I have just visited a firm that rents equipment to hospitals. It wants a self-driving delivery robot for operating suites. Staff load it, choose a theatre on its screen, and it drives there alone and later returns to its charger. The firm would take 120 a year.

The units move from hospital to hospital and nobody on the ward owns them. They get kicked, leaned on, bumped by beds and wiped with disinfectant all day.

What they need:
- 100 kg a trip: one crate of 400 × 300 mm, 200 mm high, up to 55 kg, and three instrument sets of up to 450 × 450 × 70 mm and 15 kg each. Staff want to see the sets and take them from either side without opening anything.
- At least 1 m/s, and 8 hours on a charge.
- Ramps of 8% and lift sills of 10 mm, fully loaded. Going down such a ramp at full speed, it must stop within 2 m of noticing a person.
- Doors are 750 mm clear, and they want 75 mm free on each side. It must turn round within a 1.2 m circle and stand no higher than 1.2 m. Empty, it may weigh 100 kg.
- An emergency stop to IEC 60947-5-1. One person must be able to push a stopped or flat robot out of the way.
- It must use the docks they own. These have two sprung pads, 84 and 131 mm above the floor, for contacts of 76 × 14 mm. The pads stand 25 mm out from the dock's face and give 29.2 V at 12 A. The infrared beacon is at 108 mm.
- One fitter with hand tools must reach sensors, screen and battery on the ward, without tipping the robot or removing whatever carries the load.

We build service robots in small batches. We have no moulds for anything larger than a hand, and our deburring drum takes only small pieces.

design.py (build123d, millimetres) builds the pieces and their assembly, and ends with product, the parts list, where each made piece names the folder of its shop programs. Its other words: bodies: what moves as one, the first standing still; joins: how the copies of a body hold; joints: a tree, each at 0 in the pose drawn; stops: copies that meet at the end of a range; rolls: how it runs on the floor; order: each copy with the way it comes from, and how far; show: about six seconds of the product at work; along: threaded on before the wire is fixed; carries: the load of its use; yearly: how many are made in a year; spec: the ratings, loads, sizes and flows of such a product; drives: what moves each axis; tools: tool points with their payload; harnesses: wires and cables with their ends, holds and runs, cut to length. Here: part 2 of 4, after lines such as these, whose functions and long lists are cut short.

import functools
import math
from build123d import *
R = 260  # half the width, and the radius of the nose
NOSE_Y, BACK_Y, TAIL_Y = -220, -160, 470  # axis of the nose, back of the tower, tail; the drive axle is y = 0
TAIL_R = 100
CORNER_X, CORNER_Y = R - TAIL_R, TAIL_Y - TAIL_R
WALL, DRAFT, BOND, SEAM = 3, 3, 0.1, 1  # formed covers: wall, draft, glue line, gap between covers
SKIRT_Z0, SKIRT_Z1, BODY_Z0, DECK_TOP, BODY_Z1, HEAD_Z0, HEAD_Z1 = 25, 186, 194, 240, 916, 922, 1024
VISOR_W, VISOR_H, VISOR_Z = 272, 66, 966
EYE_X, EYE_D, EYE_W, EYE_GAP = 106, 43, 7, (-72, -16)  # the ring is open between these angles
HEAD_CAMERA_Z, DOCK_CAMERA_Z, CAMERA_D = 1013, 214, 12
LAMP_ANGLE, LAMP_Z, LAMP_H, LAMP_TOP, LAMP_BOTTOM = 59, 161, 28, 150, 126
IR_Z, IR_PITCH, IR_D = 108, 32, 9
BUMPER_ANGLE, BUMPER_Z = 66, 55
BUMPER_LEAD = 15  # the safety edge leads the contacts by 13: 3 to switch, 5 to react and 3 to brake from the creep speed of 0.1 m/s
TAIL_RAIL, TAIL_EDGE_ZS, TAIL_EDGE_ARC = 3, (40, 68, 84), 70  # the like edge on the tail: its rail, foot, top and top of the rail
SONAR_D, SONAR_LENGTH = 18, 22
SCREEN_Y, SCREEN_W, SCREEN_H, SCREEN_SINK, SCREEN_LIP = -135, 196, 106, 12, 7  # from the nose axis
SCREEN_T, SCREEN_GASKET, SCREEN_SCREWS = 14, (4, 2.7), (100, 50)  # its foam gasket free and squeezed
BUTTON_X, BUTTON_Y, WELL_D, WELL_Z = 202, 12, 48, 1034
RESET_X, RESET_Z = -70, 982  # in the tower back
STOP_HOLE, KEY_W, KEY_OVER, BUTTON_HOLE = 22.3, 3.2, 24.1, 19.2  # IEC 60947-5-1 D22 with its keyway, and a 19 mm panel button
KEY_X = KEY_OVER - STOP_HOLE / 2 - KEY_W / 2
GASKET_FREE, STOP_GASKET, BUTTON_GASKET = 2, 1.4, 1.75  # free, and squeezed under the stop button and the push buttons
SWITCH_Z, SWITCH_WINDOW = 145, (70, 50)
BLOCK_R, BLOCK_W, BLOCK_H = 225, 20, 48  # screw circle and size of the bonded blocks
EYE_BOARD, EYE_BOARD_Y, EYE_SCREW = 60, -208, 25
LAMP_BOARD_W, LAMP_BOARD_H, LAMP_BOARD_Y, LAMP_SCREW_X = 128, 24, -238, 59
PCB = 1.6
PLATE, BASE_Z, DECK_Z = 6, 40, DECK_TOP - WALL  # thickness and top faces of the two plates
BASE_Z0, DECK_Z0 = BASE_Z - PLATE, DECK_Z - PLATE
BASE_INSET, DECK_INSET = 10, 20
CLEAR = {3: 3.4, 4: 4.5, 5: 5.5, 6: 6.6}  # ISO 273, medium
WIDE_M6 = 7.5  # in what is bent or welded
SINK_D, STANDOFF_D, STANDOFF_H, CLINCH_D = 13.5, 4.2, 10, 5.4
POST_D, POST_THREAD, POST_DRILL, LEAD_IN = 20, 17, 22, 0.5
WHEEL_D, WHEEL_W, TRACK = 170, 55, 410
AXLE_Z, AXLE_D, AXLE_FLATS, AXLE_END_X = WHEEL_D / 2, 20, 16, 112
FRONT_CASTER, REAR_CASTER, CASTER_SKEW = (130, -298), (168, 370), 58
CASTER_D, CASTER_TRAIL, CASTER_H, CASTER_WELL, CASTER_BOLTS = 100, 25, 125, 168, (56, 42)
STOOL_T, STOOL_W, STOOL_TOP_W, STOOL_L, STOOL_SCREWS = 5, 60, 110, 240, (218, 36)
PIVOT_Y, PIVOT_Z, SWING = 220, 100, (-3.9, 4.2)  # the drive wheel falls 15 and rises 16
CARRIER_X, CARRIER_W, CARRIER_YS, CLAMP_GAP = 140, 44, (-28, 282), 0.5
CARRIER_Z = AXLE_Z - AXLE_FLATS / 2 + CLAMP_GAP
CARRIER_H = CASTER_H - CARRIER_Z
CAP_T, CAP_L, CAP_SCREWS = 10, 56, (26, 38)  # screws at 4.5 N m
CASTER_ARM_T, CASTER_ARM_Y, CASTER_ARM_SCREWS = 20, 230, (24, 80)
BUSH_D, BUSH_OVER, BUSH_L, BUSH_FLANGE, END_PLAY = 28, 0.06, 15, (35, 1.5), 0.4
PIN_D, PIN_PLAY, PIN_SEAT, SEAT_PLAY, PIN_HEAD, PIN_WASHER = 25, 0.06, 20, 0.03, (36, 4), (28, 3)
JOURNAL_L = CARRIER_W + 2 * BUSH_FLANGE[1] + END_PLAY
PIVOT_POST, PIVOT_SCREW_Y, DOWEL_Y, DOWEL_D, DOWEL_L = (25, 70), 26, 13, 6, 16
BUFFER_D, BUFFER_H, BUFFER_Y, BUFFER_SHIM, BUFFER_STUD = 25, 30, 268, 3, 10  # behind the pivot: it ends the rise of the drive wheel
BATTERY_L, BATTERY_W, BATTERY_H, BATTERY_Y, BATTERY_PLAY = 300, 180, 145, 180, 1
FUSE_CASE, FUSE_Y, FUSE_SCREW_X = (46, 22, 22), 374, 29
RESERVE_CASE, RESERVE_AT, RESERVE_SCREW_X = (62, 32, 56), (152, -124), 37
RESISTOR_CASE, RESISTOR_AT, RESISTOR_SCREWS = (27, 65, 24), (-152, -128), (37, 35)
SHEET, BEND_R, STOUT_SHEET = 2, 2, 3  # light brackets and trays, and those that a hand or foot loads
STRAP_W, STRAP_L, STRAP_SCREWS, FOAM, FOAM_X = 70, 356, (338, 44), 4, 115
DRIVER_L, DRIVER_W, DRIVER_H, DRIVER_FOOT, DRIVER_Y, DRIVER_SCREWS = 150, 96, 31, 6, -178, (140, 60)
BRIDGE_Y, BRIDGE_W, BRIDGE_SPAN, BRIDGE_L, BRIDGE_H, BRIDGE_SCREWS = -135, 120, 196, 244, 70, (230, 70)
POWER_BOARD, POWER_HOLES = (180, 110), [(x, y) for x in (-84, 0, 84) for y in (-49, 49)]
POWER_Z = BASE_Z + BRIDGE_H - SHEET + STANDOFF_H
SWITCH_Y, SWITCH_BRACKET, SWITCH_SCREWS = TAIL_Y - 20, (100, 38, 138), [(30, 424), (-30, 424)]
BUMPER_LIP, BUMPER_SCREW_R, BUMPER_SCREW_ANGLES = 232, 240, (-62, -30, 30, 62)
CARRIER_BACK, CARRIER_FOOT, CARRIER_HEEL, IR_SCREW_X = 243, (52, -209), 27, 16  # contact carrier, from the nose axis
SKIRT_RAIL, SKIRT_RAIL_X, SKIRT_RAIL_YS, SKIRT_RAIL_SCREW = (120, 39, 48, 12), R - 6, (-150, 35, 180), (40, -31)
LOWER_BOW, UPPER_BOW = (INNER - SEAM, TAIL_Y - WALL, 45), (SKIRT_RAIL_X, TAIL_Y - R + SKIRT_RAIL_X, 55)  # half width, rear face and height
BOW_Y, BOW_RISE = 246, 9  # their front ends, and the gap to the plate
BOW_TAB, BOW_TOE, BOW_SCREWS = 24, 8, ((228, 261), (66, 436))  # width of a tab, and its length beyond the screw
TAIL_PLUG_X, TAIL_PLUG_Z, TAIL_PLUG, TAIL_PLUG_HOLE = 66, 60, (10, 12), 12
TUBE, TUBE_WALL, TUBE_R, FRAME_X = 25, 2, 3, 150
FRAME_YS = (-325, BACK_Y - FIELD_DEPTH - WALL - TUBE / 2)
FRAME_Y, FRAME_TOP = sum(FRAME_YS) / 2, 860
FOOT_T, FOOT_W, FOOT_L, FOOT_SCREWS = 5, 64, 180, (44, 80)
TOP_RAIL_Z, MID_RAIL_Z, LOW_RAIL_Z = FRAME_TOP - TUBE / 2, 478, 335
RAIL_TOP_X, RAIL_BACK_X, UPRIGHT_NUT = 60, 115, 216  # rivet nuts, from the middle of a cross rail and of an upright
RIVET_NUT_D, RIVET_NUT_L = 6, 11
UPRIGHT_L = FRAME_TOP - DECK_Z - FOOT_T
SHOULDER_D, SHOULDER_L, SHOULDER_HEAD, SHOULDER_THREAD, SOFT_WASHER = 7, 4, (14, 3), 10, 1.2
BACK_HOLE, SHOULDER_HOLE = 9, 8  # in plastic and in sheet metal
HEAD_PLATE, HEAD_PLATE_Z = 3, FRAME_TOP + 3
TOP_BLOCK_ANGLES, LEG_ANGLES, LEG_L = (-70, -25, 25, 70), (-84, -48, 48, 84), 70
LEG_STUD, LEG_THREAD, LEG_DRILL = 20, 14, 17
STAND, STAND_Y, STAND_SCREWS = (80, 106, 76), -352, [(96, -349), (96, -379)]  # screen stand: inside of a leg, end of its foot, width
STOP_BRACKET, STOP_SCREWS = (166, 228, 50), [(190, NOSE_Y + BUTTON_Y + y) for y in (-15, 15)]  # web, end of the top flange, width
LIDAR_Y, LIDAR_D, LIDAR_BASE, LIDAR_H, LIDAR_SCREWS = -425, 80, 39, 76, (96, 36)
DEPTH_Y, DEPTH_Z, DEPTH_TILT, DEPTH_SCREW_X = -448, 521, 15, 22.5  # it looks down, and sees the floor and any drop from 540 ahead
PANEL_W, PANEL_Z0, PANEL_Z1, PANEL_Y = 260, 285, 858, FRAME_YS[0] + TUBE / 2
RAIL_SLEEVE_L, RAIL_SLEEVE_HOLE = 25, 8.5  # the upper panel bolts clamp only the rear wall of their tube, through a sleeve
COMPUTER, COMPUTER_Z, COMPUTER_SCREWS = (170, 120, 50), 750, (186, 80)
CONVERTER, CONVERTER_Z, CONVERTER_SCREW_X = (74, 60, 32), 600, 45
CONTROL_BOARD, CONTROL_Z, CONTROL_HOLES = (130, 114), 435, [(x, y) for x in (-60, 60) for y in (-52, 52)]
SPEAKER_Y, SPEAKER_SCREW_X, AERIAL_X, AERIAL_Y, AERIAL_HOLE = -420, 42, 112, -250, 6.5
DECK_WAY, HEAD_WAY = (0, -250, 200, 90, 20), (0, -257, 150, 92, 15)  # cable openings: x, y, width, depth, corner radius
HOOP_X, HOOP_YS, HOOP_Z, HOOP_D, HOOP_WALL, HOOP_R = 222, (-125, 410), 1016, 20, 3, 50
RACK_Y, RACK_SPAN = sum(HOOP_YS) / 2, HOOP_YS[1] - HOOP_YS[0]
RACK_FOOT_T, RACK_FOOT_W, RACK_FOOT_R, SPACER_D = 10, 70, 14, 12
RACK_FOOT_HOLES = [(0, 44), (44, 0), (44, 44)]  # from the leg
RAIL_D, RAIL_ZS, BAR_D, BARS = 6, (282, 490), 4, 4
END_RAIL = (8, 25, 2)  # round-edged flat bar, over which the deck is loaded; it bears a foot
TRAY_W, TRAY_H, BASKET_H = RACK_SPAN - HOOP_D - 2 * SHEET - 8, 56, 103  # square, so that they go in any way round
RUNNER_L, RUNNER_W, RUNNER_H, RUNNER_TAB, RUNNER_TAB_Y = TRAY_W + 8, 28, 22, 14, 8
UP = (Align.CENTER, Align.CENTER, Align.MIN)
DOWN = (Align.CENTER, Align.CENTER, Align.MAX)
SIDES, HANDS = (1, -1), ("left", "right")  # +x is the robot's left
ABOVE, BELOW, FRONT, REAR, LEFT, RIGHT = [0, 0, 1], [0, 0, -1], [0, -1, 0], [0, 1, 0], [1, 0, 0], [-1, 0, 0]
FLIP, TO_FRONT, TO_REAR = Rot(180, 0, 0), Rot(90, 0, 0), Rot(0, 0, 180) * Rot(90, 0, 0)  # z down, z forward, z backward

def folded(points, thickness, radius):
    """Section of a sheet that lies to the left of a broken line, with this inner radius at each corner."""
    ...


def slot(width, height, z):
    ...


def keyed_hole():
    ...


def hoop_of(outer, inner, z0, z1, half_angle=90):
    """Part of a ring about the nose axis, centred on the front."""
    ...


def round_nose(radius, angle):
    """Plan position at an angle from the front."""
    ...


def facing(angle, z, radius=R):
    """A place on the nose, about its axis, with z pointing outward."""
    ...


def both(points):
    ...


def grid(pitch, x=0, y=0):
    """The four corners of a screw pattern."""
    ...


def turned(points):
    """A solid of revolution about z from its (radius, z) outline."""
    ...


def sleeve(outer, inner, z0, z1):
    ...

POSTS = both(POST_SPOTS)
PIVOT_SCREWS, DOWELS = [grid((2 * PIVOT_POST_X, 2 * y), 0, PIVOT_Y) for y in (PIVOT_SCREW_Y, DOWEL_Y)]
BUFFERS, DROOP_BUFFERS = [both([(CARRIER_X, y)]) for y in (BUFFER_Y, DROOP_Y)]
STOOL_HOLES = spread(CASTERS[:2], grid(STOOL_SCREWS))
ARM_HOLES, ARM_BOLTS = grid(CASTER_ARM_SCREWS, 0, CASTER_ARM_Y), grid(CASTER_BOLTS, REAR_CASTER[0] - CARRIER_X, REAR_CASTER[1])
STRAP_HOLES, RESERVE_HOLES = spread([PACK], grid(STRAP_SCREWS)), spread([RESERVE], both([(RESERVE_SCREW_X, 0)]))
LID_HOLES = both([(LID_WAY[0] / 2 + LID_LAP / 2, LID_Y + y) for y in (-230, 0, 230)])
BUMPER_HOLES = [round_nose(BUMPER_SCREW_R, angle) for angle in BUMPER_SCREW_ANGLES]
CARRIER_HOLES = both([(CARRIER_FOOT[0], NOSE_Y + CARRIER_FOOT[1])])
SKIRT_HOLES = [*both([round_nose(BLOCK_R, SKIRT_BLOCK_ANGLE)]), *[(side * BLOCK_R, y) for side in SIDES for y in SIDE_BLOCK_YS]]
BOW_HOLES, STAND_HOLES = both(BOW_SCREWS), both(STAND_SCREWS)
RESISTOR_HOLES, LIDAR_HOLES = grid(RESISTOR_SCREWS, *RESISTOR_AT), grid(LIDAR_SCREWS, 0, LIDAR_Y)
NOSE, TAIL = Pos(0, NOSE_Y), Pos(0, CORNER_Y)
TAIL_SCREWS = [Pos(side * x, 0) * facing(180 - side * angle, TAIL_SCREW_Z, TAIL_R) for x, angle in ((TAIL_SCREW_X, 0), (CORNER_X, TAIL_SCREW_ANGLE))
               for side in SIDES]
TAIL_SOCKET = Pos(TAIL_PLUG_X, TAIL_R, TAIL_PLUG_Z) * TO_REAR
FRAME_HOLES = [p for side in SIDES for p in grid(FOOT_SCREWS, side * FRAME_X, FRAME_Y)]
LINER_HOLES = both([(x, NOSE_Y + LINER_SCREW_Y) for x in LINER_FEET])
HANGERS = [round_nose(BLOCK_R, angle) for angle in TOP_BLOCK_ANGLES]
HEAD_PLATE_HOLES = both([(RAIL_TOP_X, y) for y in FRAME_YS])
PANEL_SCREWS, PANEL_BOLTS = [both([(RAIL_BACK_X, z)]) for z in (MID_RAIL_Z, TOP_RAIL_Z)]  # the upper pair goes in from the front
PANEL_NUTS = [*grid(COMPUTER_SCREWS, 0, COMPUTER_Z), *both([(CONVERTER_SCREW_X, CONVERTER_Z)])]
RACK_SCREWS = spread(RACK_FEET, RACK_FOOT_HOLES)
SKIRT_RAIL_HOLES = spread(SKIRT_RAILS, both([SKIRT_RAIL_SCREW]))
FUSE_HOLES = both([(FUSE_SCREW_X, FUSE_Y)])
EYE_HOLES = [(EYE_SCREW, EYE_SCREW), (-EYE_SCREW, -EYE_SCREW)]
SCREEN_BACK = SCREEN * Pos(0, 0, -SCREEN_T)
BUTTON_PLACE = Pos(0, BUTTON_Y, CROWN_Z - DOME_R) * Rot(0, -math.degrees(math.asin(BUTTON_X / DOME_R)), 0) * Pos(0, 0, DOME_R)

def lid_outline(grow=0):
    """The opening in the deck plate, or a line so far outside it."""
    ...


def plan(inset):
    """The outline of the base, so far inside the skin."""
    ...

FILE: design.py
BASE_TAPPED = {6: [*STOOL_HOLES, *STRAP_HOLES, *BUFFERS, *DROOP_BUFFERS],
               4: [*grid(DRIVER_SCREWS, 0, DRIVER_Y), *grid(BRIDGE_SCREWS, 0, BRIDGE_Y), *SWITCH_SCREWS, *FUSE_HOLES, *RESERVE_HOLES, *BUMPER_HOLES,
                   *CARRIER_HOLES, *BOW_HOLES, *RESISTOR_HOLES]}
DECK_TAPPED = {6: [*FRAME_HOLES, *RACK_SCREWS], 4: [*LINER_HOLES, *SKIRT_RAIL_HOLES, *LID_HOLES, *BOW_HOLES, *LIDAR_HOLES]}
DOWEL_HOLE, DOWEL_DEPTH = DOWEL_D + 0.1, DOWEL_L - PLATE + 1


def make_base_plate():
    with BuildPart() as plate:
        with BuildSketch():
            add(plan(BASE_INSET))
            with Locations(*both([(R, 0)])):
                RectangleRounded(2 * (R - TRACK / 2) + WHEEL_W + 12, WHEEL_D + 12, 12, mode=Mode.SUBTRACT)
                RectangleRounded(2 * (R - AXLE_END_X) + 12, CAP_L + 8, 8, mode=Mode.SUBTRACT)  # axle cap and hub motor come out downward
            with Locations(*both([FRONT_CASTER])):
                Circle(CASTER_WELL / 2, mode=Mode.SUBTRACT)
            with Locations(*both([[v + CASTER_WELL / 2 for v in REAR_CASTER]])):
                RectangleRounded(2 * CASTER_WELL + 8, 2 * CASTER_WELL + 8, 70, mode=Mode.SUBTRACT)
            with Locations(*POSTS, *PIVOT_SCREWS):
                Circle(CLEAR[6] / 2, mode=Mode.SUBTRACT)
            with Locations(*DOWELS):
                Circle(DOWEL_HOLE / 2, mode=Mode.SUBTRACT)
            with Locations(*SKIRT_HOLES):
                Circle(2.5, mode=Mode.SUBTRACT)
            for d, points in BASE_TAPPED.items():
                with Locations(*points):
                    Circle(d / 2, mode=Mode.SUBTRACT)
        extrude(amount=PLATE)
    return plate.part


def make_deck_plate():
    with BuildPart() as plate:
        with BuildSketch():
            add(plan(DECK_INSET))
            with Locations(DECK_WAY[:2]):
                RectangleRounded(*DECK_WAY[2:], mode=Mode.SUBTRACT)
            add(lid_outline(), mode=Mode.SUBTRACT)
            for d, points in DECK_TAPPED.items():
                with Locations(*points):
                    Circle(d / 2, mode=Mode.SUBTRACT)
        extrude(amount=PLATE)
        with Locations(*[(x, y, PLATE) for x, y in POSTS + PIVOT_SCREWS]):
            CounterSinkHole(CLEAR[6] / 2, SINK_D / 2, counter_sink_angle=90)
    return plate.part


POST_L = DECK_Z0 - BASE_Z
TAP_DRILL = {4: 3.3, 6: 5}
POST_END, LEG_END = (6, POST_THREAD, POST_DRILL), (4, LEG_THREAD, LEG_DRILL)  # thread, its depth, and the depth of its drill


def pillar(length, top):
    """A turned pillar, tapped at both ends."""
    with BuildPart() as piece:
        Cylinder(POST_D / 2, length, align=UP)
        chamfer(piece.edges().filter_by(GeomType.CIRCLE), LEAD_IN)
        for place, (d, thread, drill) in ((Pos(0, 0, length), top), (FLIP, POST_END)):
            with Locations(place):
                Hole(d / 2, thread)
                Hole(TAP_DRILL[d] / 2, drill)
    return piece.part


def make_post():
    return pillar(POST_L, POST_END)


def make_head_spacer():
    return pillar(LEG_L, LEG_END)


def across(width, y, z):
    """The two mouths of a bore along x."""
    return [Pos(side * width / 2, y, z) * Rot(0, side * 90, 0) for side in SIDES]


PIVOT_POST_THREADS = [place for way in SIDES for place in (Pos(0, way * PIVOT_SCREW_Y, POST_L), Pos(0, way * PIVOT_SCREW_Y) * FLIP)]
PIVOT_POST_DOWELS = [Pos(0, way * DOWEL_Y) * FLIP for way in SIDES]


def make_pivot_post():
    with BuildPart() as post:
        Box(*PIVOT_POST, POST_L, align=UP)
        with Locations(*across(PIVOT_POST[0], 0, PIVOT_Z - BASE_Z)):
            CounterSinkHole(PIN_SEAT / 2, PIN_SEAT / 2 + LEAD_IN, counter_sink_angle=90)  # H7
        with Locations(*PIVOT_POST_THREADS):
            Hole(3, POST_THREAD)
            Hole(2.5, POST_DRILL)
        with Locations(*PIVOT_POST_DOWELS):
            Hole(DOWEL_D / 2, DOWEL_DEPTH)  # H7
    return post.part


SEAT_L = PIVOT_POST[0] - 1


def make_pivot_pin():
    """z = 0 is the shoulder that its screw draws against the pivot post."""
    journal, seat, head = (PIN_D - PIN_PLAY) / 2, (PIN_SEAT - SEAT_PLAY) / 2, -JOURNAL_L - PIN_HEAD[1]
    with BuildPart() as pin:
        add(turned([(0, head), (PIN_HEAD[0] / 2, head), (PIN_HEAD[0] / 2, -JOURNAL_L), (journal, -JOURNAL_L), (journal, -LEAD_IN),
                    (journal - LEAD_IN, 0), (seat, 0), (seat, SEAT_L - 1), (seat - 1, SEAT_L), (0, SEAT_L)]))
        with Locations((0, 0, SEAT_L)):
            Hole(3, POST_THREAD)
            Hole(2.5, POST_DRILL)
    return pin.part


AXLE_SLOT, CAP_THREAD, CAP_DRILL = AXLE_D + 0.1, 13, 18


def carrier_outline():
    with BuildSketch(mode=Mode.PRIVATE) as outline:
        with Locations((0, sum(CARRIER_YS) / 2)):
            RectangleRounded(CARRIER_W, CARRIER_YS[1] - CARRIER_YS[0], 5)
    return outline.sketch


def make_wheel_carrier():
    with BuildPart() as carrier:
        extrude(carrier_outline(), CARRIER_H)
        Box(CARRIER_W, AXLE_SLOT, AXLE_FLATS - CLAMP_GAP, align=UP, mode=Mode.SUBTRACT)
        with Locations(*across(CARRIER_W, PIVOT_Y, PIVOT_Z - CARRIER_Z)):
            CounterSinkHole(BUSH_D / 2, BUSH_D / 2 + LEAD_IN, counter_sink_angle=90)  # H7
        with Locations(*[Pos(x, y) * FLIP for x, y in grid(CAP_SCREWS)], *[Pos(x, y, CARRIER_H) for x, y in ARM_HOLES]):
            Hole(3, CAP_THREAD)
            Hole(2.5, CAP_DRILL)
    return carrier.part


def make_caster_arm():
    """Carries a rear caster behind its rocker; turned over, it serves the other side."""
    half, outer, front, y = CARRIER_W / 2, REAR_CASTER[0] - CARRIER_X + 40, 2 * CASTER_ARM_Y - CARRIER_YS[1], REAR_CASTER[1]
    with BuildPart() as arm:
        with BuildSketch() as outline:
            Polygon((-half, front), (half, front), (half, CARRIER_YS[1]), (outer, y - 33), (outer, y + 33), (-half, y + 33), align=None)
            fillet(outline.vertices(), 8)
            with Locations(*ARM_HOLES, *ARM_BOLTS):
                Circle(CLEAR[6] / 2, mode=Mode.SUBTRACT)
        extrude(amount=CASTER_ARM_T)
    return arm.part


def make_axle_cap():
    with BuildPart() as cap:
        with BuildSketch():
            RectangleRounded(CARRIER_W, CAP_L, 5)
            with Locations(*grid(CAP_SCREWS)):
                Circle(CLEAR[6] / 2, mode=Mode.SUBTRACT)
        extrude(amount=CAP_T)
    return cap.part


def hat(span, length, height, width, thickness, screws, d):
    """A strip folded to a hat: span and height inside, screwed down by its brims."""
    line = [(-length / 2, 0), (-span / 2, 0), (-span / 2, height), (span / 2, height), (span / 2, 0), (length / 2, 0)]
    with BuildPart(mode=Mode.PRIVATE) as strip:
        extrude(Plane.XZ * folded(line, thickness, thickness), width / 2, both=True)
        fillet([e for e in strip.edges().filter_by(Axis.Z) if abs(e.center().X) > length / 2 - 0.1], 4)
        with Locations(*[(x, y, thickness) for x, y in grid(screws)]):
            Hole(d / 2, thickness)
    return strip.part


def make_caster_stool():  # the legs widen toward the top, which bears the wheel's blow at a threshold
    height = CASTER_H - BASE_Z
    flank = [(STOOL_W / 2, 0), (STOOL_W / 2, 2 * STOOL_T), (STOOL_TOP_W / 2, height - STOOL_T), (STOOL_TOP_W / 2, height + STOOL_T)]
    with BuildPart() as stool:
        add(hat(CASTER_WELL, STOOL_L, height, STOOL_TOP_W, STOOL_T, STOOL_SCREWS, WIDE_M6))
        with BuildSketch(Plane.YZ):
            Polygon(*flank, *[(-y, z) for y, z in reversed(flank)], align=None)
        extrude(amount=STOOL_L, both=True, mode=Mode.INTERSECT)
        fillet([e for e in stool.edges().filter_by(Axis.Z) if abs(e.center().X) > STOOL_L / 2 - 0.1], 4)
        with Locations(*grid(CASTER_BOLTS)):
            Hole(CLEAR[6] / 2)
    return stool.part


def make_battery_tray():
    half = BATTERY_W / 2 + SHEET + BATTERY_PLAY
    with BuildPart() as tray:
        extrude(Plane.YZ * folded([(-half, 30), (-half, 0), (half, 0), (half, 30)], SHEET, BEND_R), BATTERY_L / 2 - 15, both=True)
        with BuildSketch():
            RectangleRounded(STRAP_L, STRAP_W, 4)
        extrude(amount=SHEET)
        with Locations(*grid(STRAP_SCREWS)):
            Hole(WIDE_M6 / 2)
    return tray.part


def make_battery_strap():
    with BuildPart() as strap:
        add(hat(BATTERY_L + 2 * BATTERY_PLAY, STRAP_L, BATTERY_H + FOAM, STRAP_W, SHEET, STRAP_SCREWS, WIDE_M6))
    return strap.part


FOAM_FREE = 6


def make_battery_pad():
    with BuildPart() as pad:
        with BuildSketch():
            RectangleRounded(STRAP_W - 10, STRAP_W - 10, 5)
        extrude(amount=FOAM_FREE)  # the strap squeezes it by a third
    return pad.part


def make_board_bridge():
    with BuildPart() as bridge:
        add(hat(BRIDGE_SPAN, BRIDGE_L, BRIDGE_H - SHEET, BRIDGE_W, SHEET, BRIDGE_SCREWS, 5.5))
        with Locations(*POWER_HOLES):
            Hole(STANDOFF_D / 2)
    return bridge.part


def make_switch_bracket():
    width, depth, height = SWITCH_BRACKET
    with BuildPart() as bracket:
        extrude(Plane.YZ * folded([(SWITCH_Y - depth, 0), (SWITCH_Y, 0), (SWITCH_Y, height)], STOUT_SHEET, STOUT_SHEET), width / 2, both=True)
        with Locations(*SWITCH_SCREWS):
            Hole(CLEAR[4] / 2, STOUT_SHEET)
        with BuildSketch(Plane(Pos(0, SWITCH_Y, SWITCH_Z - BASE_Z) * TO_REAR)):
            add(keyed_hole())
        extrude(amount=-STOUT_SHEET, mode=Mode.SUBTRACT)
    return bracket.part


def make_skirt_rail():
    """Hangs under the deck plate, just behind the top edge of a flat skirt, and takes a kick."""
    length, width, height, toe = SKIRT_RAIL
    with BuildPart() as rail:
        extrude(Plane.YZ * folded([(0, -height), (-toe, -height), (-toe, 0), (-width, 0)], STOUT_SHEET, STOUT_SHEET), length / 2, both=True)
        with Locations(*both([SKIRT_RAIL_SCREW])):
            Hole(CLEAR[4] / 2, STOUT_SHEET)
    return rail.part


def tail_bow(half, rear, height):
    """A band inside the tail cover and the ends of both side skirts, on four tabs; z = 0 is the face of the plate that holds it."""
    (side_x, side_y), (rear_x, rear_y) = BOW_SCREWS
    line = [(half, BOW_Y), (half, rear), (-half, rear), (-half, BOW_Y)]
    tabs = [tab for side in SIDES for tab in ((Pos(side * half, side_y) * Rot(0, 0, -side * 90), half - side_x), (Pos(side * rear_x, rear), rear - rear_y))]
    with BuildPart() as bow:
        extrude(Plane.XY.offset(BOW_RISE) * folded(line, STOUT_SHEET, half - CORNER_X - STOUT_SHEET), height - BOW_RISE, dir=ABOVE)
        fillet(bow.edges().filter_by(Axis.X).group_by(Axis.Y)[0], 2)
        for place, reach in tabs:
            extrude(place * (Plane.YZ * folded([(-reach - BOW_TOE, 0), (0, 0), (0, BOW_RISE)], STOUT_SHEET, STOUT_SHEET)), BOW_TAB / 2, both=True)
        with Locations(*BOW_HOLES):
            Hole(CLEAR[5] / 2, STOUT_SHEET)
    return bow.part


BOW_TAIL = TAIL * Pos(0, 0, -BASE_Z)  # where the tail cover stands to the lower bow


def make_lower_tail_bow():
    with BuildPart() as bow:
        add(tail_bow(*LOWER_BOW))
        with Locations(BOW_TAIL), Locations(*TAIL_SCREWS):
            Hole(2, 10)
        with Locations(BOW_TAIL * TAIL_SOCKET):
            Hole(TAIL_PLUG_HOLE / 2, 10)
    return bow.part


def make_upper_tail_bow():
    return tail_bow(*UPPER_BOW)


# ---------------------------------------------------------------- tower frame
def square_tube(length):
    """Along x, about its middle."""
    with BuildPart(mode=Mode.PRIVATE) as tube:
        with BuildSketch(Plane.YZ):
            RectangleRounded(TUBE, TUBE, TUBE_R)
            RectangleRounded(TUBE - 2 * TUBE_WALL, TUBE - 2 * TUBE_WALL, TUBE_R - TUBE_WALL, mode=Mode.SUBTRACT)
        extrude(amount=length / 2, both=True)
    return tube.part


CROSS_RAIL_L, SIDE_RAIL_L, VENT_D = 2 * FRAME_X - TUBE, FRAME_YS[1] - FRAME_YS[0] - TUBE, 4
TOP_NUTS = [Pos(side * RAIL_TOP_X, 0, TUBE / 2) for side in SIDES]
REAR_NUTS, UPRIGHT_NUTS = [[Pos(side * x, TUBE / 2) * TO_REAR for side in SIDES] for x in (RAIL_BACK_X, UPRIGHT_NUT)]
FRONT_HOLES = [Pos(side * RAIL_BACK_X, -TUBE / 2) * TO_FRONT for side in SIDES]


def make_upright():
    with BuildPart() as upright:
        add(square_tube(UPRIGHT_L))
        with Locations(*UPRIGHT_NUTS):
            CounterSinkHole(RIVET_NUT_D / 2, RIVET_NUT_D / 2 + LEAD_IN, TUBE_WALL + 1, 90)
    return upright.part


def make_cross_rail():
    with BuildPart() as rail:
        add(square_tube(CROSS_RAIL_L))
        with Locations(*TOP_NUTS, *REAR_NUTS):
            CounterSinkHole(RIVET_NUT_D / 2, RIVET_NUT_D / 2 + LEAD_IN, TUBE_WALL + 1, 90)
        with Locations(*FRONT_HOLES):
            Hole(RAIL_SLEEVE_HOLE / 2, TUBE_WALL + 1)
    return rail.part


def make_side_rail():
    with BuildPart() as rail:
        add(square_tube(SIDE_RAIL_L))
        with Locations((0, 0, -TUBE / 2)):
            Hole(VENT_D / 2, TUBE_WALL + 1)
    return rail.part


def make_frame_foot():
    with BuildPart() as foot:
        with BuildSketch():
            RectangleRounded(FOOT_W, FOOT_L, 6)
            with Locations(*grid(FOOT_SCREWS)):
                Circle(WIDE_M6 / 2, mode=Mode.SUBTRACT)
            with Locations(*[(0, y - FRAME_Y) for y in FRAME_YS]):
                Circle(4, mode=Mode.SUBTRACT)
        extrude(amount=FOOT_T)
    return foot.part


SPEAKER_HOLES = both([(SPEAKER_SCREW_X, SPEAKER_Y)])
LEGS = [round_nose(BLOCK_R, angle) for angle in LEG_ANGLES]


def make_head_plate():
    half, rear, flank = R - DECK_INSET, FRAME_YS[1] + TUBE / 2 - 2, SHOULDER_HOLE / 2
    with BuildPart() as plate:
        with BuildSketch():
            with BuildLine():
                ThreePointArc((-half, NOSE_Y), (0, NOSE_Y - half), (half, NOSE_Y))
                FilletPolyline((half, NOSE_Y), (half, rear), (-half, rear), (-half, NOSE_Y), radius=10)
            make_face()
            with Locations(*HANGERS):
                Circle(flank, mode=Mode.SUBTRACT)
                Polygon((flank, 0), (-flank, 0), (-flank, -8), (-3 * flank, -60), (3 * flank, -60), (flank, -8), align=None, mode=Mode.SUBTRACT)
            with Locations(HEAD_WAY[:2]):
                RectangleRounded(*HEAD_WAY[2:], mode=Mode.SUBTRACT)
            with Locations(*HEAD_PLATE_HOLES, *STOP_SCREWS, *STAND_HOLES):
                Circle(2.5, mode=Mode.SUBTRACT)
            with Locations(*LEGS):
                Circle(WIDE_M6 / 2, mode=Mode.SUBTRACT)
            with Locations(*both([(AERIAL_X, AERIAL_Y)])):
                Circle(AERIAL_HOLE / 2, mode=Mode.SUBTRACT)
            with Locations(*SPEAKER_HOLES):
                Circle(CLINCH_D / 2, mode=Mode.SUBTRACT)
        extrude(amount=HEAD_PLATE)
        mouths = [e for e in plate.edges().filter_by(Axis.Z) if (p := e.center()).Y < NOSE_Y - 1 and math.hypot(p.X, p.Y - NOSE_Y) > half - 0.1]
        fillet(mouths, 1.5)
    return plate.part


def make_stop_bracket():
    """Leads a blow on the stop button down to the head plate, beside the frame."""
    (web, end, width), height, y = STOP_BRACKET, WELL_Z - WALL - HEAD_PLATE_Z, NOSE_Y + BUTTON_Y
    with BuildPart() as bracket:
        extrude(Plane.XZ.offset(-y) * folded([(end, height), (web, height), (web, 0), (BUTTON_X, 0)], STOUT_SHEET, STOUT_SHEET), width / 2, both=True)
        with Locations((BUTTON_X, y, height)):
            Hole(STOP_HOLE / 2, STOUT_SHEET)
        with Locations(*STOP_SCREWS):
            Hole(CLINCH_D / 2, STOUT_SHEET)
    return bracket.part


def make_screen_stand():
    """Carries the screen, and a hand that leans on it, down to the head plate; z = 0 is the screen's back."""
    (inside, end, width), t = STAND, STOUT_SHEET
    floor, stub = SCREEN_BACK.inverse() * Pos(0, 0, HEAD_PLATE_Z), 3 * t
    heels = [(floor * Pos(0, STAND_Y + way * width / 2, stub)).position for way in SIDES]
    with BuildPart() as stand:
        extrude(Plane.XZ * folded([(inside + t, -stub), (inside + t, 0), (-inside - t, 0), (-inside - t, -stub)], t, t), width / 2, both=True)
        with BuildSketch(Plane.YZ.offset(inside)):
            Polygon((-width / 2, -stub), (width / 2, -stub), *[(heel.Y, heel.Z) for heel in heels], align=None)
        extrude(amount=t, dir=LEFT)
        extrude(floor * (Plane.XZ.offset(-STAND_Y) * folded([(inside, stub), (inside, 0), (end, 0)], t, t)), width / 2, both=True)
        mirror(about=Plane.YZ)
        with BuildSketch():
            with Locations(*grid(SCREEN_SCREWS)):
                Circle(2.5)
            with Locations((0, width / 2)):
                RectangleRounded(30, 46, 5)  # for the plug
        extrude(amount=-t, mode=Mode.SUBTRACT)
        with Locations(floor), Locations(*STAND_HOLES):
            Hole(CLINCH_D / 2, t)
    return stand.part


def make_screen_gasket():
    with BuildPart() as gasket:
        with BuildSketch():
            RectangleRounded(SCREEN_W + 14, SCREEN_H + 16, 6)
            RectangleRounded(SCREEN_W + 2, SCREEN_H + 4, 6, mode=Mode.SUBTRACT)
        extrude(amount=SCREEN_GASKET[0])
    return gasket.part


def make_electronics_panel():
    with BuildPart() as panel:
        with BuildSketch():
            with Locations((0, PANEL_Z0)):
                RectangleRounded(PANEL_W, PANEL_Z1 - PANEL_Z0, 6, align=(Align.CENTER, Align.MIN))
            with Locations(*PANEL_SCREWS):
                Circle(2.5, mode=Mode.SUBTRACT)
            with Locations(*PANEL_NUTS, *PANEL_BOLTS):
                Circle(CLINCH_D / 2, mode=Mode.SUBTRACT)
            with Locations((0, CONTROL_Z)), Locations(*CONTROL_HOLES):
                Circle(STANDOFF_D / 2, mode=Mode.SUBTRACT)
        extrude(amount=SHEET)
    return panel.part


CAMERA_SHELF_Z = MID_RAIL_Z + TUBE / 2
CAMERA_SEAT = Pos(0, DEPTH_Y, DEPTH_Z - CAMERA_SHELF_Z) * Rot(90 + DEPTH_TILT, 0, 0)


def make_camera_bracket():
    lean, middle = math.tan(math.radians(DEPTH_TILT)), DEPTH_Z - CAMERA_SHELF_Z
    line = [(DEPTH_Y - 11 * lean, middle + 11), (DEPTH_Y + middle * lean, 0), (PANEL_Y - 1, 0)]
    with BuildPart() as bracket:
        extrude(Plane.YZ * folded(line, HEAD_PLATE, HEAD_PLATE), RAIL_TOP_X + 10, both=True)
        with Locations(*both([(RAIL_TOP_X, FRAME_YS[0])])):
            Hole(2.5, HEAD_PLATE)
        with Locations(*[CAMERA_SEAT * Pos(side * DEPTH_SCREW_X, 0) for side in SIDES]):
            Hole(CLEAR[3] / 2, HEAD_PLATE)
    return bracket.part


# ---------------------------------------------------------------- rack
HOOP_H = HOOP_Z - DECK_TOP - RACK_FOOT_T


def make_hoop():
    with BuildPart() as hoop:
        with BuildLine(Plane.XZ):
            FilletPolyline((-HOOP_X, 0), (-HOOP_X, HOOP_H), (HOOP_X, HOOP_H), (HOOP_X, 0), radius=HOOP_R)
        with BuildSketch():
            with Locations((-HOOP_X, 0)):
                Circle(HOOP_D / 2)
                Circle(HOOP_D / 2 - HOOP_WALL, mode=Mode.SUBTRACT)
        sweep()
    return hoop.part


def make_rack_foot():
    with BuildPart() as foot:
        with BuildSketch():
            with Locations((-RACK_FOOT_R, -RACK_FOOT_R)):
                RectangleRounded(RACK_FOOT_W, RACK_FOOT_W, RACK_FOOT_R, align=Align.MIN)
            with Locations((0, 0), *RACK_FOOT_HOLES):
                Circle(WIDE_M6 / 2, mode=Mode.SUBTRACT)
        extrude(amount=RACK_FOOT_T)
    return foot.part


def make_runner():
    """A ledge with a web for the hoop and a tab at each end, over which a tray is lifted."""
    half, edge = RUNNER_L / 2, SHEET + BEND_R + 2
    with BuildPart() as runner:
        extrude(Plane.YZ * folded([(0, RUNNER_H), (0, 0), (RUNNER_W, 0)], SHEET, BEND_R), half - edge, both=True)
        extrude(Plane.XZ.offset(-RUNNER_TAB_Y) * folded([(-half, RUNNER_TAB), (-half, 0), (half, 0), (half, RUNNER_TAB)], SHEET, BEND_R),
                RUNNER_W - RUNNER_TAB_Y, dir=(0, 1, 0))
        fillet([e for e in runner.edges() if e.length < SHEET + 0.1 and e.center().Z > RUNNER_TAB - 0.1], 4)
    return runner.part


def pan(height):
    """A sheet folded up on four sides, with open corners."""
    half, edge = TRAY_W / 2, SHEET + BEND_R + 1
    with BuildPart(mode=Mode.PRIVATE) as sheet:
        for plane in (Plane.XZ, Plane.YZ):
            extrude(plane * folded([(-half, height), (-half, 0), (half, 0), (half, height)], SHEET, BEND_R), half - edge, both=True)
        fillet([e for e in sheet.edges().group_by(Axis.Z)[-1] if e.length < 2 * SHEET], 5)
    return sheet.part


def make_tray():
    with BuildPart() as tray:
        add(pan(TRAY_H))
        for plane in (Plane.XZ, Plane.YZ):
            with BuildSketch(plane):
                with Locations((0, TRAY_H - 18)), GridLocations(TRAY_W / 2 - 14, 0, 2, 1):
                    RectangleRounded(TRAY_W / 2 - 28, 16, 5)
            extrude(amount=TRAY_W, both=True, mode=Mode.SUBTRACT)
    return tray.part


BASKET_SLOT, BASKET_PITCH = (40, 16), (58, 40)


def make_basket():
    with BuildPart() as basket:
        add(pan(BASKET_H))
        for plane in (Plane.XZ, Plane.YZ):
            with BuildSketch(plane):
                with Locations((0, BASKET_H - 44)), GridLocations(*BASKET_PITCH, 8, 2):
                    RectangleRounded(*BASKET_SLOT, 4)
            extrude(amount=TRAY_W, both=True, mode=Mode.SUBTRACT)
    return basket.part


def rod(d, length):
    with BuildPart() as piece:
        Cylinder(d / 2, length)
        chamfer(piece.edges().filter_by(GeomType.CIRCLE), LEAD_IN)
    return piece.part


FENCE_RAIL_L, END_RAIL_L, FENCE_BAR_L = RACK_SPAN + 12, 2 * HOOP_X + 12, RAIL_ZS[1] - RAIL_ZS[0] + RAIL_D

def make_fence_rail():
    return rod(RAIL_D, FENCE_RAIL_L)


def make_end_rail():
    with BuildPart() as rail:
        with BuildSketch(Plane.YZ):
            RectangleRounded(*END_RAIL)
        extrude(amount=END_RAIL_L / 2, both=True)
    return rail.part


def make_fence_bar():
    return rod(BAR_D, FENCE_BAR_L)


# ---------------------------------------------------------------- circuit boards
def bare_board(size, screws):
    with BuildPart() as board:
        with BuildSketch():
            RectangleRounded(*size, 3)
            with Locations(*screws):
                Circle(3.2 / 2, mode=Mode.SUBTRACT)
        extrude(amount=PCB)
    return board.part


LAMP_HOLES = both([(LAMP_SCREW_X, 0)])


def make_power_board():
    return bare_board(POWER_BOARD, POWER_HOLES)


def make_control_board():
    return bare_board(CONTROL_BOARD, CONTROL_HOLES)


def make_eye_board():
    return bare_board((EYE_BOARD, EYE_BOARD), EYE_HOLES)


def make_lamp_board():
    return bare_board((LAMP_BOARD_W, LAMP_BOARD_H), LAMP_HOLES)


# ---------------------------------------------------------------- bought hub motor: z outward from the middle of the tyre
HUB_HALF, RIM_D, GAP_D, STACK = WHEEL_W / 2, 140, 120, (-14, 18)
BEARING_D, BEARING_W, BEARING_ZS = 42, 12, (-32, 10)  # 6004-2RS


def make_hub_stator():
    """Hollow axle with two flats, wound stator, brake magnet, encoder head and the bearings' inner rings."""
    end, shoulder = AXLE_END_X - TRACK / 2, CARRIER_X + CARRIER_W / 2 - TRACK / 2
    with BuildPart() as stator:
        add(sleeve(AXLE_D, 8, end, BEARING_ZS[1] + BEARING_W))
        with Locations(*both([(AXLE_FLATS / 2 + 5, 0, shoulder)])):
            Box(10, AXLE_D, shoulder - end, align=DOWN, mode=Mode.SUBTRACT)
        add([sleeve(27, AXLE_D - 1, z, z + BEARING_W) for z in BEARING_ZS])
        add(sleeve(74, AXLE_D - 1, 0, 6))
        add(sleeve(62, AXLE_D - 1, -15, 0))
        with BuildSketch(Plane.XY.offset(STACK[0])):
            Circle(GAP_D / 2 - 0.5)
            Circle(36, mode=Mode.SUBTRACT)
            with PolarLocations(GAP_D / 2 - 7, 27):
                Rectangle(16, 4, mode=Mode.SUBTRACT)
        extrude(amount=STACK[1] - STACK[0])
        with Locations((0, 41, STACK[0])):
            Box(16, 8, 6.5, align=DOWN)
    return stator.part


def make_hub_rotor():
    """Rim with its magnets, both covers, the bearings' outer rings, brake disc, encoder ring and lip seal."""
    (inner, outer), rim, boss = BEARING_ZS, RIM_D / 2, BEARING_D / 2 + 5
    with BuildPart() as rotor:
        add(turned([(0, HUB_HALF), (0, HUB_HALF - 4), (13.55, HUB_HALF - 4), (13.55, outer), (boss, outer), (boss, HUB_HALF - 4),
                    (rim - 5, HUB_HALF - 4),
                    (rim - 5, STACK[1]), (GAP_D / 2, STACK[1]), (GAP_D / 2, STACK[0]), (rim - 5, STACK[0]), (rim - 5, 4 - HUB_HALF),
                    (45, 4 - HUB_HALF), (45, 6 - HUB_HALF), (37, 6 - HUB_HALF), (37, 4 - HUB_HALF), (boss, 4 - HUB_HALF), (boss, -18), (31, -18),
                    (31, -15.1), (13.55, -15.1),
                    (13.55, inner - 0.1), (AXLE_D / 2 + 0.05, inner - 0.1), (AXLE_D / 2 + 0.05, inner - 6), (boss, inner - 6), (boss, -HUB_HALF),
                    (rim, -HUB_HALF), (rim, HUB_HALF)]))
        with Locations((0, 0, -HUB_HALF)), PolarLocations(rim - 6, 6):
            Cylinder(3.5, 2, align=DOWN)
    return rotor.part


def make_tyre():
    with BuildPart() as tyre:
        add(sleeve(WHEEL_D, RIM_D, -HUB_HALF, HUB_HALF))
        fillet(tyre.edges().filter_by(GeomType.CIRCLE).group_by(SortBy.RADIUS)[-1], 8)
        add([sleeve(WHEEL_D + 2, WHEEL_D - 4, z - 1.5, z + 1.5) for z in (-9, 9)], mode=Mode.SUBTRACT)
    return tyre.part


# ---------------------------------------------------------------- bought twin-wheel caster
def make_caster_plate():
    with BuildPart() as plate:
        with BuildSketch(Plane.XY.offset(CASTER_H)):
            RectangleRounded(CASTER_BOLTS[0] + 16, CASTER_BOLTS[1] + 16, 7)
            with Locations(*grid(CASTER_BOLTS)):
                Circle(CLEAR[6] / 2, mode=Mode.SUBTRACT)
        extrude(amount=-3)
        add(turned([(0, CASTER_H - 3), (0, CASTER_H - 20), (10, CASTER_H - 20), (10, CASTER_H - 17), (6, CASTER_H - 17), (6, CASTER_H - 8),
                    (24, CASTER_H - 8), (24, CASTER_H - 3)]))
    return plate.part


def make_caster_fork():
    top = CASTER_H - 8
    with BuildPart() as fork:
        with BuildSketch(Plane.YZ):
            Polygon((-20, top - 14), (CASTER_TRAIL - 10, CASTER_D / 2 - 8), (CASTER_TRAIL + 12, CASTER_D / 2), (20, top - 14), align=None)
            with Locations((CASTER_TRAIL, CASTER_D / 2)):
                Circle(14)
                Circle(5.03, mode=Mode.SUBTRACT)
        extrude(amount=7, both=True)
        add(turned([(0, top - 15), (24, top - 15), (24, top), (6.03, top), (6.03, top - 8.95), (10.5, top - 8.95), (10.5, top - 12.5),
                    (0, top - 12.5)]))
    return fork.part


def make_caster_wheel():
    with BuildPart() as wheel:
        with Locations((0, 0, 17.2), (0, 0, -17.2)):
            Cylinder(CASTER_D / 2, 20)
        fillet(wheel.edges().filter_by(GeomType.CIRCLE), 4)
        Cylinder(5, 20)
    return wheel.part


# ---------------------------------------------------------------- other bought units; each stands on z = 0
CAMERA_LENGTH, IR_DEPTH, DEPTH_CAMERA = 22, 9, (99, 23, 20)
SOCKET_SIZES = {"XT60": (14.2, 6.9, 8), "MR30": (11.9, 5.7, 6), "JST XH 3": (10, 5.9, 5), "JST XH 4": (12.5, 5.9, 5), "JST PH 2": (6, 4.7, 4.5),
                "JST PH 3": (8, 4.7, 4.5), "JST GH 4": (6.4, 4.4, 3), "JST GH 8": (11.4, 4.4, 3), "JST GH 10": (14, 4.4, 3),
                "Micro-Fit 2x3": (10.1, 7.1, 6), "JST VH 2": (8.1, 8.7, 7), "pluggable 5.08 2": (10.4, 15.2, 8), "USB-A": (12.5, 5.1, 12),
                "USB-C": (8.4, 2.6, 6.5), "RJ45": (11.9, 7, 13), "SMA": (4.6, 4.6, 4)}
SOCKETS = {  # kind of plug, and the socket's mouth with z outward
    "Battery": {"power": ("XT60", Pos(BATTERY_L / 2, 62, 90) * Rot(0, 90, 0)), "CAN": ("JST XH 3", Pos(-BATTERY_L / 2, -50, 105) * Rot(0, -90, 0))},
    "Reserve battery": {"power": ("JST PH 3", Pos(-15, 0, RESERVE_CASE[2]))},
    "Camera": {"data": ("JST GH 4", Pos(0, 0, -CAMERA_LENGTH) * FLIP)},
    "Motor driver": {"power": ("XT60", Pos(35, -DRIVER_W / 2, 15) * TO_FRONT), "CAN in": ("JST XH 3", Pos(0, -DRIVER_W / 2, 15) * TO_FRONT),
                     "CAN out": ("JST XH 3", Pos(0, DRIVER_W / 2, 15) * TO_REAR),
                     **{name: (by, Pos(x, -DRIVER_W / 2, 15) * TO_FRONT)
                        for name, by, x in (("speed", "JST GH 10", 16), ("logic", "JST PH 3", -20), ("resistor", "JST VH 2", -38))},
                     **{f"{hand} {name}": (by, Pos(side * x, DRIVER_W / 2, 15) * TO_REAR) for hand, side in zip(HANDS, SIDES)
                        for name, by, x in (("motor", "MR30", 48), ("encoder", "JST GH 8", 24))}},
    "Converter": {"in": ("JST VH 2", Pos(18, -CONVERTER[1] / 2, 14) * TO_FRONT),
                  "out": ("pluggable 5.08 2", Pos(-18, -CONVERTER[1] / 2, 14) * TO_FRONT)},
    "Computer": {**{name: (by, Pos(x, -COMPUTER[1] / 2, 24) * TO_FRONT)
                    for name, by, x in (("dock camera", "USB-A", -72), ("power", "pluggable 5.08 2", -50), ("serial", "JST PH 3", -30),
                                        ("lidar", "RJ45", 72))},
                 **{name: (by, Pos(x, COMPUTER[1] / 2, 24) * TO_REAR)
                    for name, by, x in (("head camera", "USB-A", -30), ("screen", "USB-C", 0), ("speaker", "JST PH 2", 25))},
                 **{name: (by, Pos(-side * COMPUTER[0] / 2, y, 30) * Rot(0, -side * 90, 0))
                    for name, by, side, y in (("depth camera", "USB-A", 1, -20), ("left aerial", "SMA", 1, 20), ("right aerial", "SMA", -1, 20))}},
    "Lidar": {"power": ("Micro-Fit 2x3", Pos(18, LIDAR_D / 2, 18) * TO_REAR), "data": ("RJ45", Pos(-18, LIDAR_D / 2, 18) * TO_REAR),
              "speed": ("JST GH 10", Pos(0, LIDAR_D / 2, 18) * TO_REAR)},
    "Tail safety edge": {"signal": ("JST PH 2", TAIL_SOCKET * Pos(0, 0, -TAIL_PLUG[1]) * FLIP)},
    "Depth camera": {"data": ("USB-C", Pos(30, DEPTH_CAMERA[1] / 2, 10) * TO_REAR)},
    "Touch screen": {"data": ("USB-C", Pos(0, 25, -SCREEN_T) * FLIP)},
    "Sonar": {"bus": ("JST XH 4", Pos(0, 0, -SONAR_LENGTH) * FLIP)},
    "Docking receiver": {"signal": ("JST PH 3", Pos(0, 0, -IR_DEPTH) * FLIP)},
}


def socketed(name, body):
    with BuildPart() as unit:
        add(body)
        for by, place in SOCKETS[name].values():
            with Locations(place):
                Box(*SOCKET_SIZES[by], align=DOWN, mode=Mode.SUBTRACT)
    return unit.part


def cased(size, screws, d, flange, ear=2):
    """A case on a flange with screw holes."""
    with BuildPart(mode=Mode.PRIVATE) as unit:
        with BuildSketch():
            RectangleRounded(*flange, 3)
            with Locations(*screws):
                Circle(d / 2, mode=Mode.SUBTRACT)
        extrude(amount=ear)
        with BuildSketch():
            RectangleRounded(size[0], size[1], 3)
        extrude(amount=size[2])
    return unit.part


def finned(size, screws, flange, count, ear=2):
    with BuildPart() as unit:
        add(cased(size, screws, CLEAR[4], flange, ear))
        with Locations((0, 0, size[2])), GridLocations(8, 0, count, 1):
            Box(5, size[1], 6, align=DOWN, mode=Mode.SUBTRACT)
    return unit.part


def make_battery():
    with BuildPart() as battery:
        Box(BATTERY_L, BATTERY_W, BATTERY_H, align=UP)
        fillet(battery.edges(), 4)
        with Locations(*across(BATTERY_L, 0, BATTERY_H - 22)):  # hand grips
            Box(20, 80, 15, align=DOWN, mode=Mode.SUBTRACT)
    return socketed("Battery", battery.part)


def make_reserve_battery():
    return socketed("Reserve battery", cased(RESERVE_CASE, both([(RESERVE_SCREW_X, 0)]), CLEAR[4], (2 * RESERVE_SCREW_X + 12, 20)))


def make_bush():
    (rim, flange), bore, seat = BUSH_FLANGE, PIN_D / 2, (BUSH_D + BUSH_OVER) / 2
    return turned([(bore, -BUSH_L), (seat, -BUSH_L), (seat, 0), (rim / 2, 0), (rim / 2, flange), (bore + 1, flange), (bore, flange - 1)])


def make_buffer(height):
    return turned([(0, -BUFFER_STUD), (3, -BUFFER_STUD), (3, 0), (BUFFER_D / 2, 0), (BUFFER_D / 2, height), (0, height)])


def make_brake_resistor():
    return cased(RESISTOR_CASE, grid(RESISTOR_SCREWS), CLEAR[4], (RESISTOR_SCREWS[0] + 11, RESISTOR_CASE[1]))


def make_motor_driver():
    return socketed("Motor driver", finned((DRIVER_L - 22, DRIVER_W, DRIVER_H), grid(DRIVER_SCREWS), (DRIVER_L, DRIVER_W), 14, DRIVER_FOOT))


def make_computer():
    return socketed("Computer", finned(COMPUTER, grid(COMPUTER_SCREWS), (COMPUTER_SCREWS[0] + 12, COMPUTER[1]), 19))


def make_converter():
    return socketed("Converter", finned(CONVERTER, both([(CONVERTER_SCREW_X, 0)]), (2 * CONVERTER_SCREW_X + 12, 24), 8))


def make_speaker():
    with BuildPart() as speaker:
        add(cased((70, 26, 36), both([(SPEAKER_SCREW_X, 0)]), CLEAR[4], (2 * SPEAKER_SCREW_X + 12, 14)))
        with BuildSketch(Plane.XZ.offset(13)):
            add(slot(58, 26, 19))
        extrude(amount=-2, mode=Mode.SUBTRACT)
    return speaker.part


def make_lidar():
    with BuildPart() as lidar:
        with BuildSketch():
            RectangleRounded(LIDAR_SCREWS[0] + 12, LIDAR_SCREWS[1] + 12, 3)
            with Locations(*grid(LIDAR_SCREWS)):
                Circle(CLEAR[4] / 2, mode=Mode.SUBTRACT)
        extrude(amount=2)  # steel foot plate
        with BuildSketch():
            RectangleRounded(LIDAR_D, LIDAR_D, 10)
        extrude(amount=LIDAR_BASE)
        Cylinder(LIDAR_D / 2 - 0.5, LIDAR_H, align=UP)
        fillet(lidar.edges().group_by(Axis.Z)[-1], 2)
    return socketed("Lidar", lidar.part)


def make_depth_camera():
    with BuildPart() as camera:
        with BuildSketch():
            SlotOverall(*DEPTH_CAMERA[:2])
        extrude(amount=DEPTH_CAMERA[2])
        with Locations((-33, 0, 20), (-12, 0, 20), (22, 0, 20), (37, 0, 20)):
            Hole(4.5, 1)
        with Locations(*both([(DEPTH_SCREW_X, 0)])):
            Cylinder(1.5, 6, align=UP, mode=Mode.SUBTRACT)
    return socketed("Depth camera", camera.part)


def make_camera():
    return socketed("Camera", turned([(0, -CAMERA_LENGTH), (CAMERA_D / 2 - 0.05, -CAMERA_LENGTH), (CAMERA_D / 2 - 0.05, 0), (7, 0), (7, 0.8),
                                      (4, 0.8), (4, 0.3), (0, 0.3)]))


def make_sonar():
    return socketed("Sonar", turned([(0, -SONAR_LENGTH), (SONAR_D / 2 - 0.05, -SONAR_LENGTH), (SONAR_D / 2 - 0.05, 0), (10, 0), (9.5, 0.8),
                                     (0, 0.8)]))


def make_docking_receiver():
    with BuildPart() as receiver:
        with BuildSketch():
            RectangleRounded(2 * IR_PITCH + 14, 14, 2)
            with Locations(*both([(IR_SCREW_X, 0)])):
                Circle(1.6, mode=Mode.SUBTRACT)
        extrude(amount=-2)
        Box(20, 12, IR_DEPTH, align=DOWN)
        for x in (-IR_PITCH, 0, IR_PITCH):
            with Locations((x, 0)):
                Cylinder(IR_D / 2 - 0.3, round(math.sqrt(R**2 - x**2)) - CARRIER_BACK, align=UP)
    return socketed("Docking receiver", receiver.part)


def make_safety_edge():
    """A soft crescent on a rolled rail: the curve of the nose, set forward."""
    back, top = R - BASE_INSET + 0.5, BUMPER_Z - SEAM
    with BuildPart() as edge:
        with BuildSketch(Plane.XZ.offset(BUMPER_LEAD)) as section:
            Polygon((BUMPER_LIP, SKIRT_Z0), (R - 11, SKIRT_Z0), (R, top - 10), (R, top), (BUMPER_LIP, top), align=None)
            fillet(section.vertices().group_by(Axis.X)[-1], 6)
        revolve(axis=Axis((0, -BUMPER_LEAD, 0), BELOW), revolution_arc=180)
        add(hoop_of(2 * R, back, 0, BODY_Z0, BUMPER_ANGLE), mode=Mode.INTERSECT)
        add(hoop_of(back + 1, BUMPER_LIP, BASE_Z0 - 2, BASE_Z0, BUMPER_ANGLE))
        with Locations(*[(x, y - NOSE_Y, BASE_Z0) for x, y in BUMPER_HOLES]):
            Hole(2.5, 4)
    return edge.part


def make_tail_safety_edge():
    """A soft strip on a rail that is bent round both corners; its ends are cut to the width of the robot."""
    (foot, top, rim), back, rail = TAIL_EDGE_ZS, TAIL_R + BOND, TAIL_R + TAIL_RAIL
    with BuildSketch(Plane.YZ) as section:
        Polygon((back, foot), (rail + BUMPER_LEAD, foot), (rail + BUMPER_LEAD, top), (rail, top), (rail, rim), (back, rim), align=None)
        fillet(section.vertices().group_by(Axis.X)[-1], 6)
    with BuildPart() as edge:
        extrude(section.sketch, CORNER_X, dir=LEFT)
        revolve(Pos(CORNER_X, 0) * section.sketch, Axis((CORNER_X, 0, 0), BELOW), TAIL_EDGE_ARC)
        split(bisect_by=Plane.YZ.offset(R), keep=Keep.BOTTOM)
        mirror(about=Plane.YZ)
        with Locations(*TAIL_SCREWS):
            Hole(2.5, 2 * TAIL_RAIL)
        with Locations(TAIL_SOCKET):
            Cylinder(TAIL_PLUG[0] / 2, TAIL_PLUG[1], align=DOWN)
    return socketed("Tail safety edge", edge.part)


STOP_DEPTH, BUTTON_DEPTH = 38, 28


def make_stop_button():
    with BuildPart() as button:
        add(turned([(0, -STOP_DEPTH), (10, -STOP_DEPTH), (10, -14), (11, -14), (11, 0), (15, 0), (15, 5.5), (11, 6.5), (11, 11.5), (20, 12.5),
                    (20, 21.5), (18, 24.5), (10, 26.5), (0, 26.5)]))
        with Locations((KEY_X, 0)):
            Cylinder(KEY_W / 2 - 0.1, STOP_GASKET + WALL - 0.5, align=DOWN)
    return button.part


def make_stop_gasket():
    with BuildPart() as gasket:
        with BuildSketch():
            Circle(15)
            add(keyed_hole(), mode=Mode.SUBTRACT)
        extrude(amount=-GASKET_FREE)
    return gasket.part


MAIN_CASE = (48, 48, 44)


def make_main_switch():  # goes in from behind its bracket; the knob ends flush with the tail
    with BuildPart() as switch:
        Box(*MAIN_CASE, align=DOWN)
        fillet(switch.edges().filter_by(Axis.Z), 6)
        Cylinder(11, 10, align=UP)
        Box(6, 20, TAIL_Y - SWITCH_Y + STOUT_SHEET, align=UP)
        with Locations((KEY_X, 0)):
            Cylinder(KEY_W / 2 - 0.1, STOUT_SHEET - 0.5, align=UP)
    return switch.part


def make_battery_fuse():
    return cased(FUSE_CASE, both([(FUSE_SCREW_X, 0)]), CLEAR[4], (2 * FUSE_SCREW_X + 12, 14))


def make_edge_trim(way, thickness):
    with BuildPart() as trim:
        for z0, z1, lip in ((-1.2, 0, 3), (0, thickness, 0), (thickness, thickness + 1.2, 3)):
            with BuildSketch(Plane.XY.offset(z0)):
                RectangleRounded(way[2] + 2 * lip, way[3] + 2 * lip, way[4] + lip)
                RectangleRounded(way[2] - 2.4, way[3] - 2.4, way[4] - 1.2, mode=Mode.SUBTRACT)
            extrude(amount=z1 - z0)
    return trim.part


def make_push_button():
    return turned([(0, -BUTTON_DEPTH), (8.5, -BUTTON_DEPTH), (8.5, -14), (9.5, -14), (9.5, 0), (11, 0), (10, 1.8), (7, 1.8), (7, 1.2), (0, 1.2)])


def make_aerial():
    return turned([(0, -11), (3.175, -11), (3.175, 0), (5, 0), (5, 30), (4, 104), (0, 106)])


TIE_MOUNT_H = 5


def make_tie_mount():
    with BuildPart() as mount:
        Box(19, 19, 1.5, align=UP)
        Box(8, 10, TIE_MOUNT_H, align=UP)
        with Locations((0, 0, 1.5)):
            Box(8, 5, 2, align=UP, mode=Mode.SUBTRACT)
    return mount.part


def make_screw(d, length, head_d, head_h):
    """A button or pan head with its socket."""
    with BuildPart() as screw:
        with BuildSketch(Plane.XZ):
            with BuildLine():
                Polyline((0.3 * head_d, head_h), (0, head_h), (0, -length), (0.4 * d, -length), (d / 2, 0.1 * d - length), (d / 2, 0),
                         (head_d / 2, 0), (head_d / 2, 0.15 * head_h))
                RadiusArc((head_d / 2, 0.15 * head_h), (0.3 * head_d, head_h), -head_d / 2)
            make_face()
        revolve(axis=Axis.Z)
        with BuildSketch(Plane.XY.offset(head_h)):
            RegularPolygon(0.32 * d, 6, major_radius=False)
        extrude(amount=-0.6 * head_h, mode=Mode.SUBTRACT)
    return screw.part


def make_sunk_screw(d, length):
    with BuildPart() as screw:
        add(turned([(0, -length), (d / 2, -length), (d / 2, -0.62 * d), (1.12 * d, 0), (0, 0)]))
        with BuildSketch():
            RegularPolygon(d / 3, 6, major_radius=False)
        extrude(amount=-0.4 * d, mode=Mode.SUBTRACT)
    return screw.part


def make_nut(d, flats, height):
    with BuildPart() as nut:
        with BuildSketch():
            RegularPolygon(flats / 2, 6, major_radius=False)
            Circle(d / 2, mode=Mode.SUBTRACT)
        extrude(amount=height)
    return nut.part


def make_caster_nut():
    with BuildPart() as nut:
        add(make_nut(6, 10, 5.2))
        add(turned([(3, 5.2), (4.7, 5.2), (4, 7), (3, 7)]))
    return nut.part


@functools.cache
def make_shoulder_screw(length=SHOULDER_L):
    """z = 0 is the end of the shoulder."""
    shoulder, head, top = SHOULDER_D / 2, SHOULDER_HEAD[0] / 2, length + SHOULDER_HEAD[1]
    with BuildPart() as screw:
        add(turned([(0, -SHOULDER_THREAD), (1.6, -SHOULDER_THREAD), (2, 0.4 - SHOULDER_THREAD), (2, 0), (shoulder, 0), (shoulder, length), (head, length),
                    (head, top - 1), (head - 1, top), (0, top)]))
        with BuildSketch(Plane.XY.offset(top)):
            RegularPolygon(1.5, 6, major_radius=False)
        extrude(amount=-2.5, mode=Mode.SUBTRACT)
    return screw.part


def make_head_stud():
    return turned([(0, -LEG_STUD), (1.55, -LEG_STUD), (2, LEAD_IN - LEG_STUD), (2, 0), (0, 0)])


def make_dowel():
    r = DOWEL_D / 2
    return turned([(0, 0), (r - 0.6, 0), (r, 0.6), (r, DOWEL_L - 0.6), (r - 0.6, DOWEL_L), (0, DOWEL_L)])


def make_rivet_nut():  # the bulge that setting raises behind the wall is left off
    r = RIVET_NUT_D / 2
    return turned([(2, -RIVET_NUT_L), (r, -RIVET_NUT_L), (r, -LEAD_IN), (r + LEAD_IN, 0), (2.4, 0), (2.4, -4), (2, -4)])


def make_clinch_nut():
    return turned([(2, -0.9), (CLINCH_D / 2, -0.9), (CLINCH_D / 2, 0), (3.95, 0), (3.95, 2), (2, 2)])


# ---------------------------------------------------------------- where each copy stands
PANEL = Pos(0, PANEL_Y) * TO_REAR
HUBS = [Pos(side * TRACK / 2, 0, AXLE_Z) * Rot(0, 0, 90 - side * 90) * Rot(0, 90, 0) for side in SIDES]
EYES = [NOSE * Pos(side * EYE_X, EYE_BOARD_Y + PCB, VISOR_Z) * TO_FRONT for side in SIDES]
LAMPS = [NOSE * facing(side * LAMP_ANGLE, LAMP_Z, -LAMP_BOARD_Y - PCB) for side in SIDES]
POWER = Pos(0, BRIDGE_Y, POWER_Z)
CONTROL = PANEL * Pos(0, CONTROL_Z, STANDOFF_H)
STOP, RELEASE = NOSE * Pos(BUTTON_X, BUTTON_Y, WELL_Z + STOP_GASKET), NOSE * BUTTON_PLACE * Pos(0, 0, BUTTON_GASKET)
MAIN, FUSE = Pos(0, SWITCH_Y - STOUT_SHEET, SWITCH_Z) * TO_REAR, Pos(0, FUSE_Y, BASE_Z)
RESET = Pos(RESET_X, BACK_Y + BUTTON_GASKET, RESET_Z) * TO_REAR


def at(points, z, turn=Location()):
    return [Pos(x, y, z) * turn for x, y in points]


def about_nose(angles, z=0, turn=Location()):
    return [Pos(0, NOSE_Y, z) * Rot(0, 0, angle) * turn for angle in angles]


def make_touch_screen():
    with BuildPart() as screen:
        with BuildSketch():
            RectangleRounded(SCREEN_W + 16, SCREEN_H + 18, 4)
        extrude(amount=-6)
        Box(SCREEN_W - 60, SCREEN_H - 30, SCREEN_T, align=DOWN)
        with Locations(*at(grid(SCREEN_SCREWS), -SCREEN_T, FLIP)):
            Hole(2, 7)
    return socketed("Touch screen", screen.part)
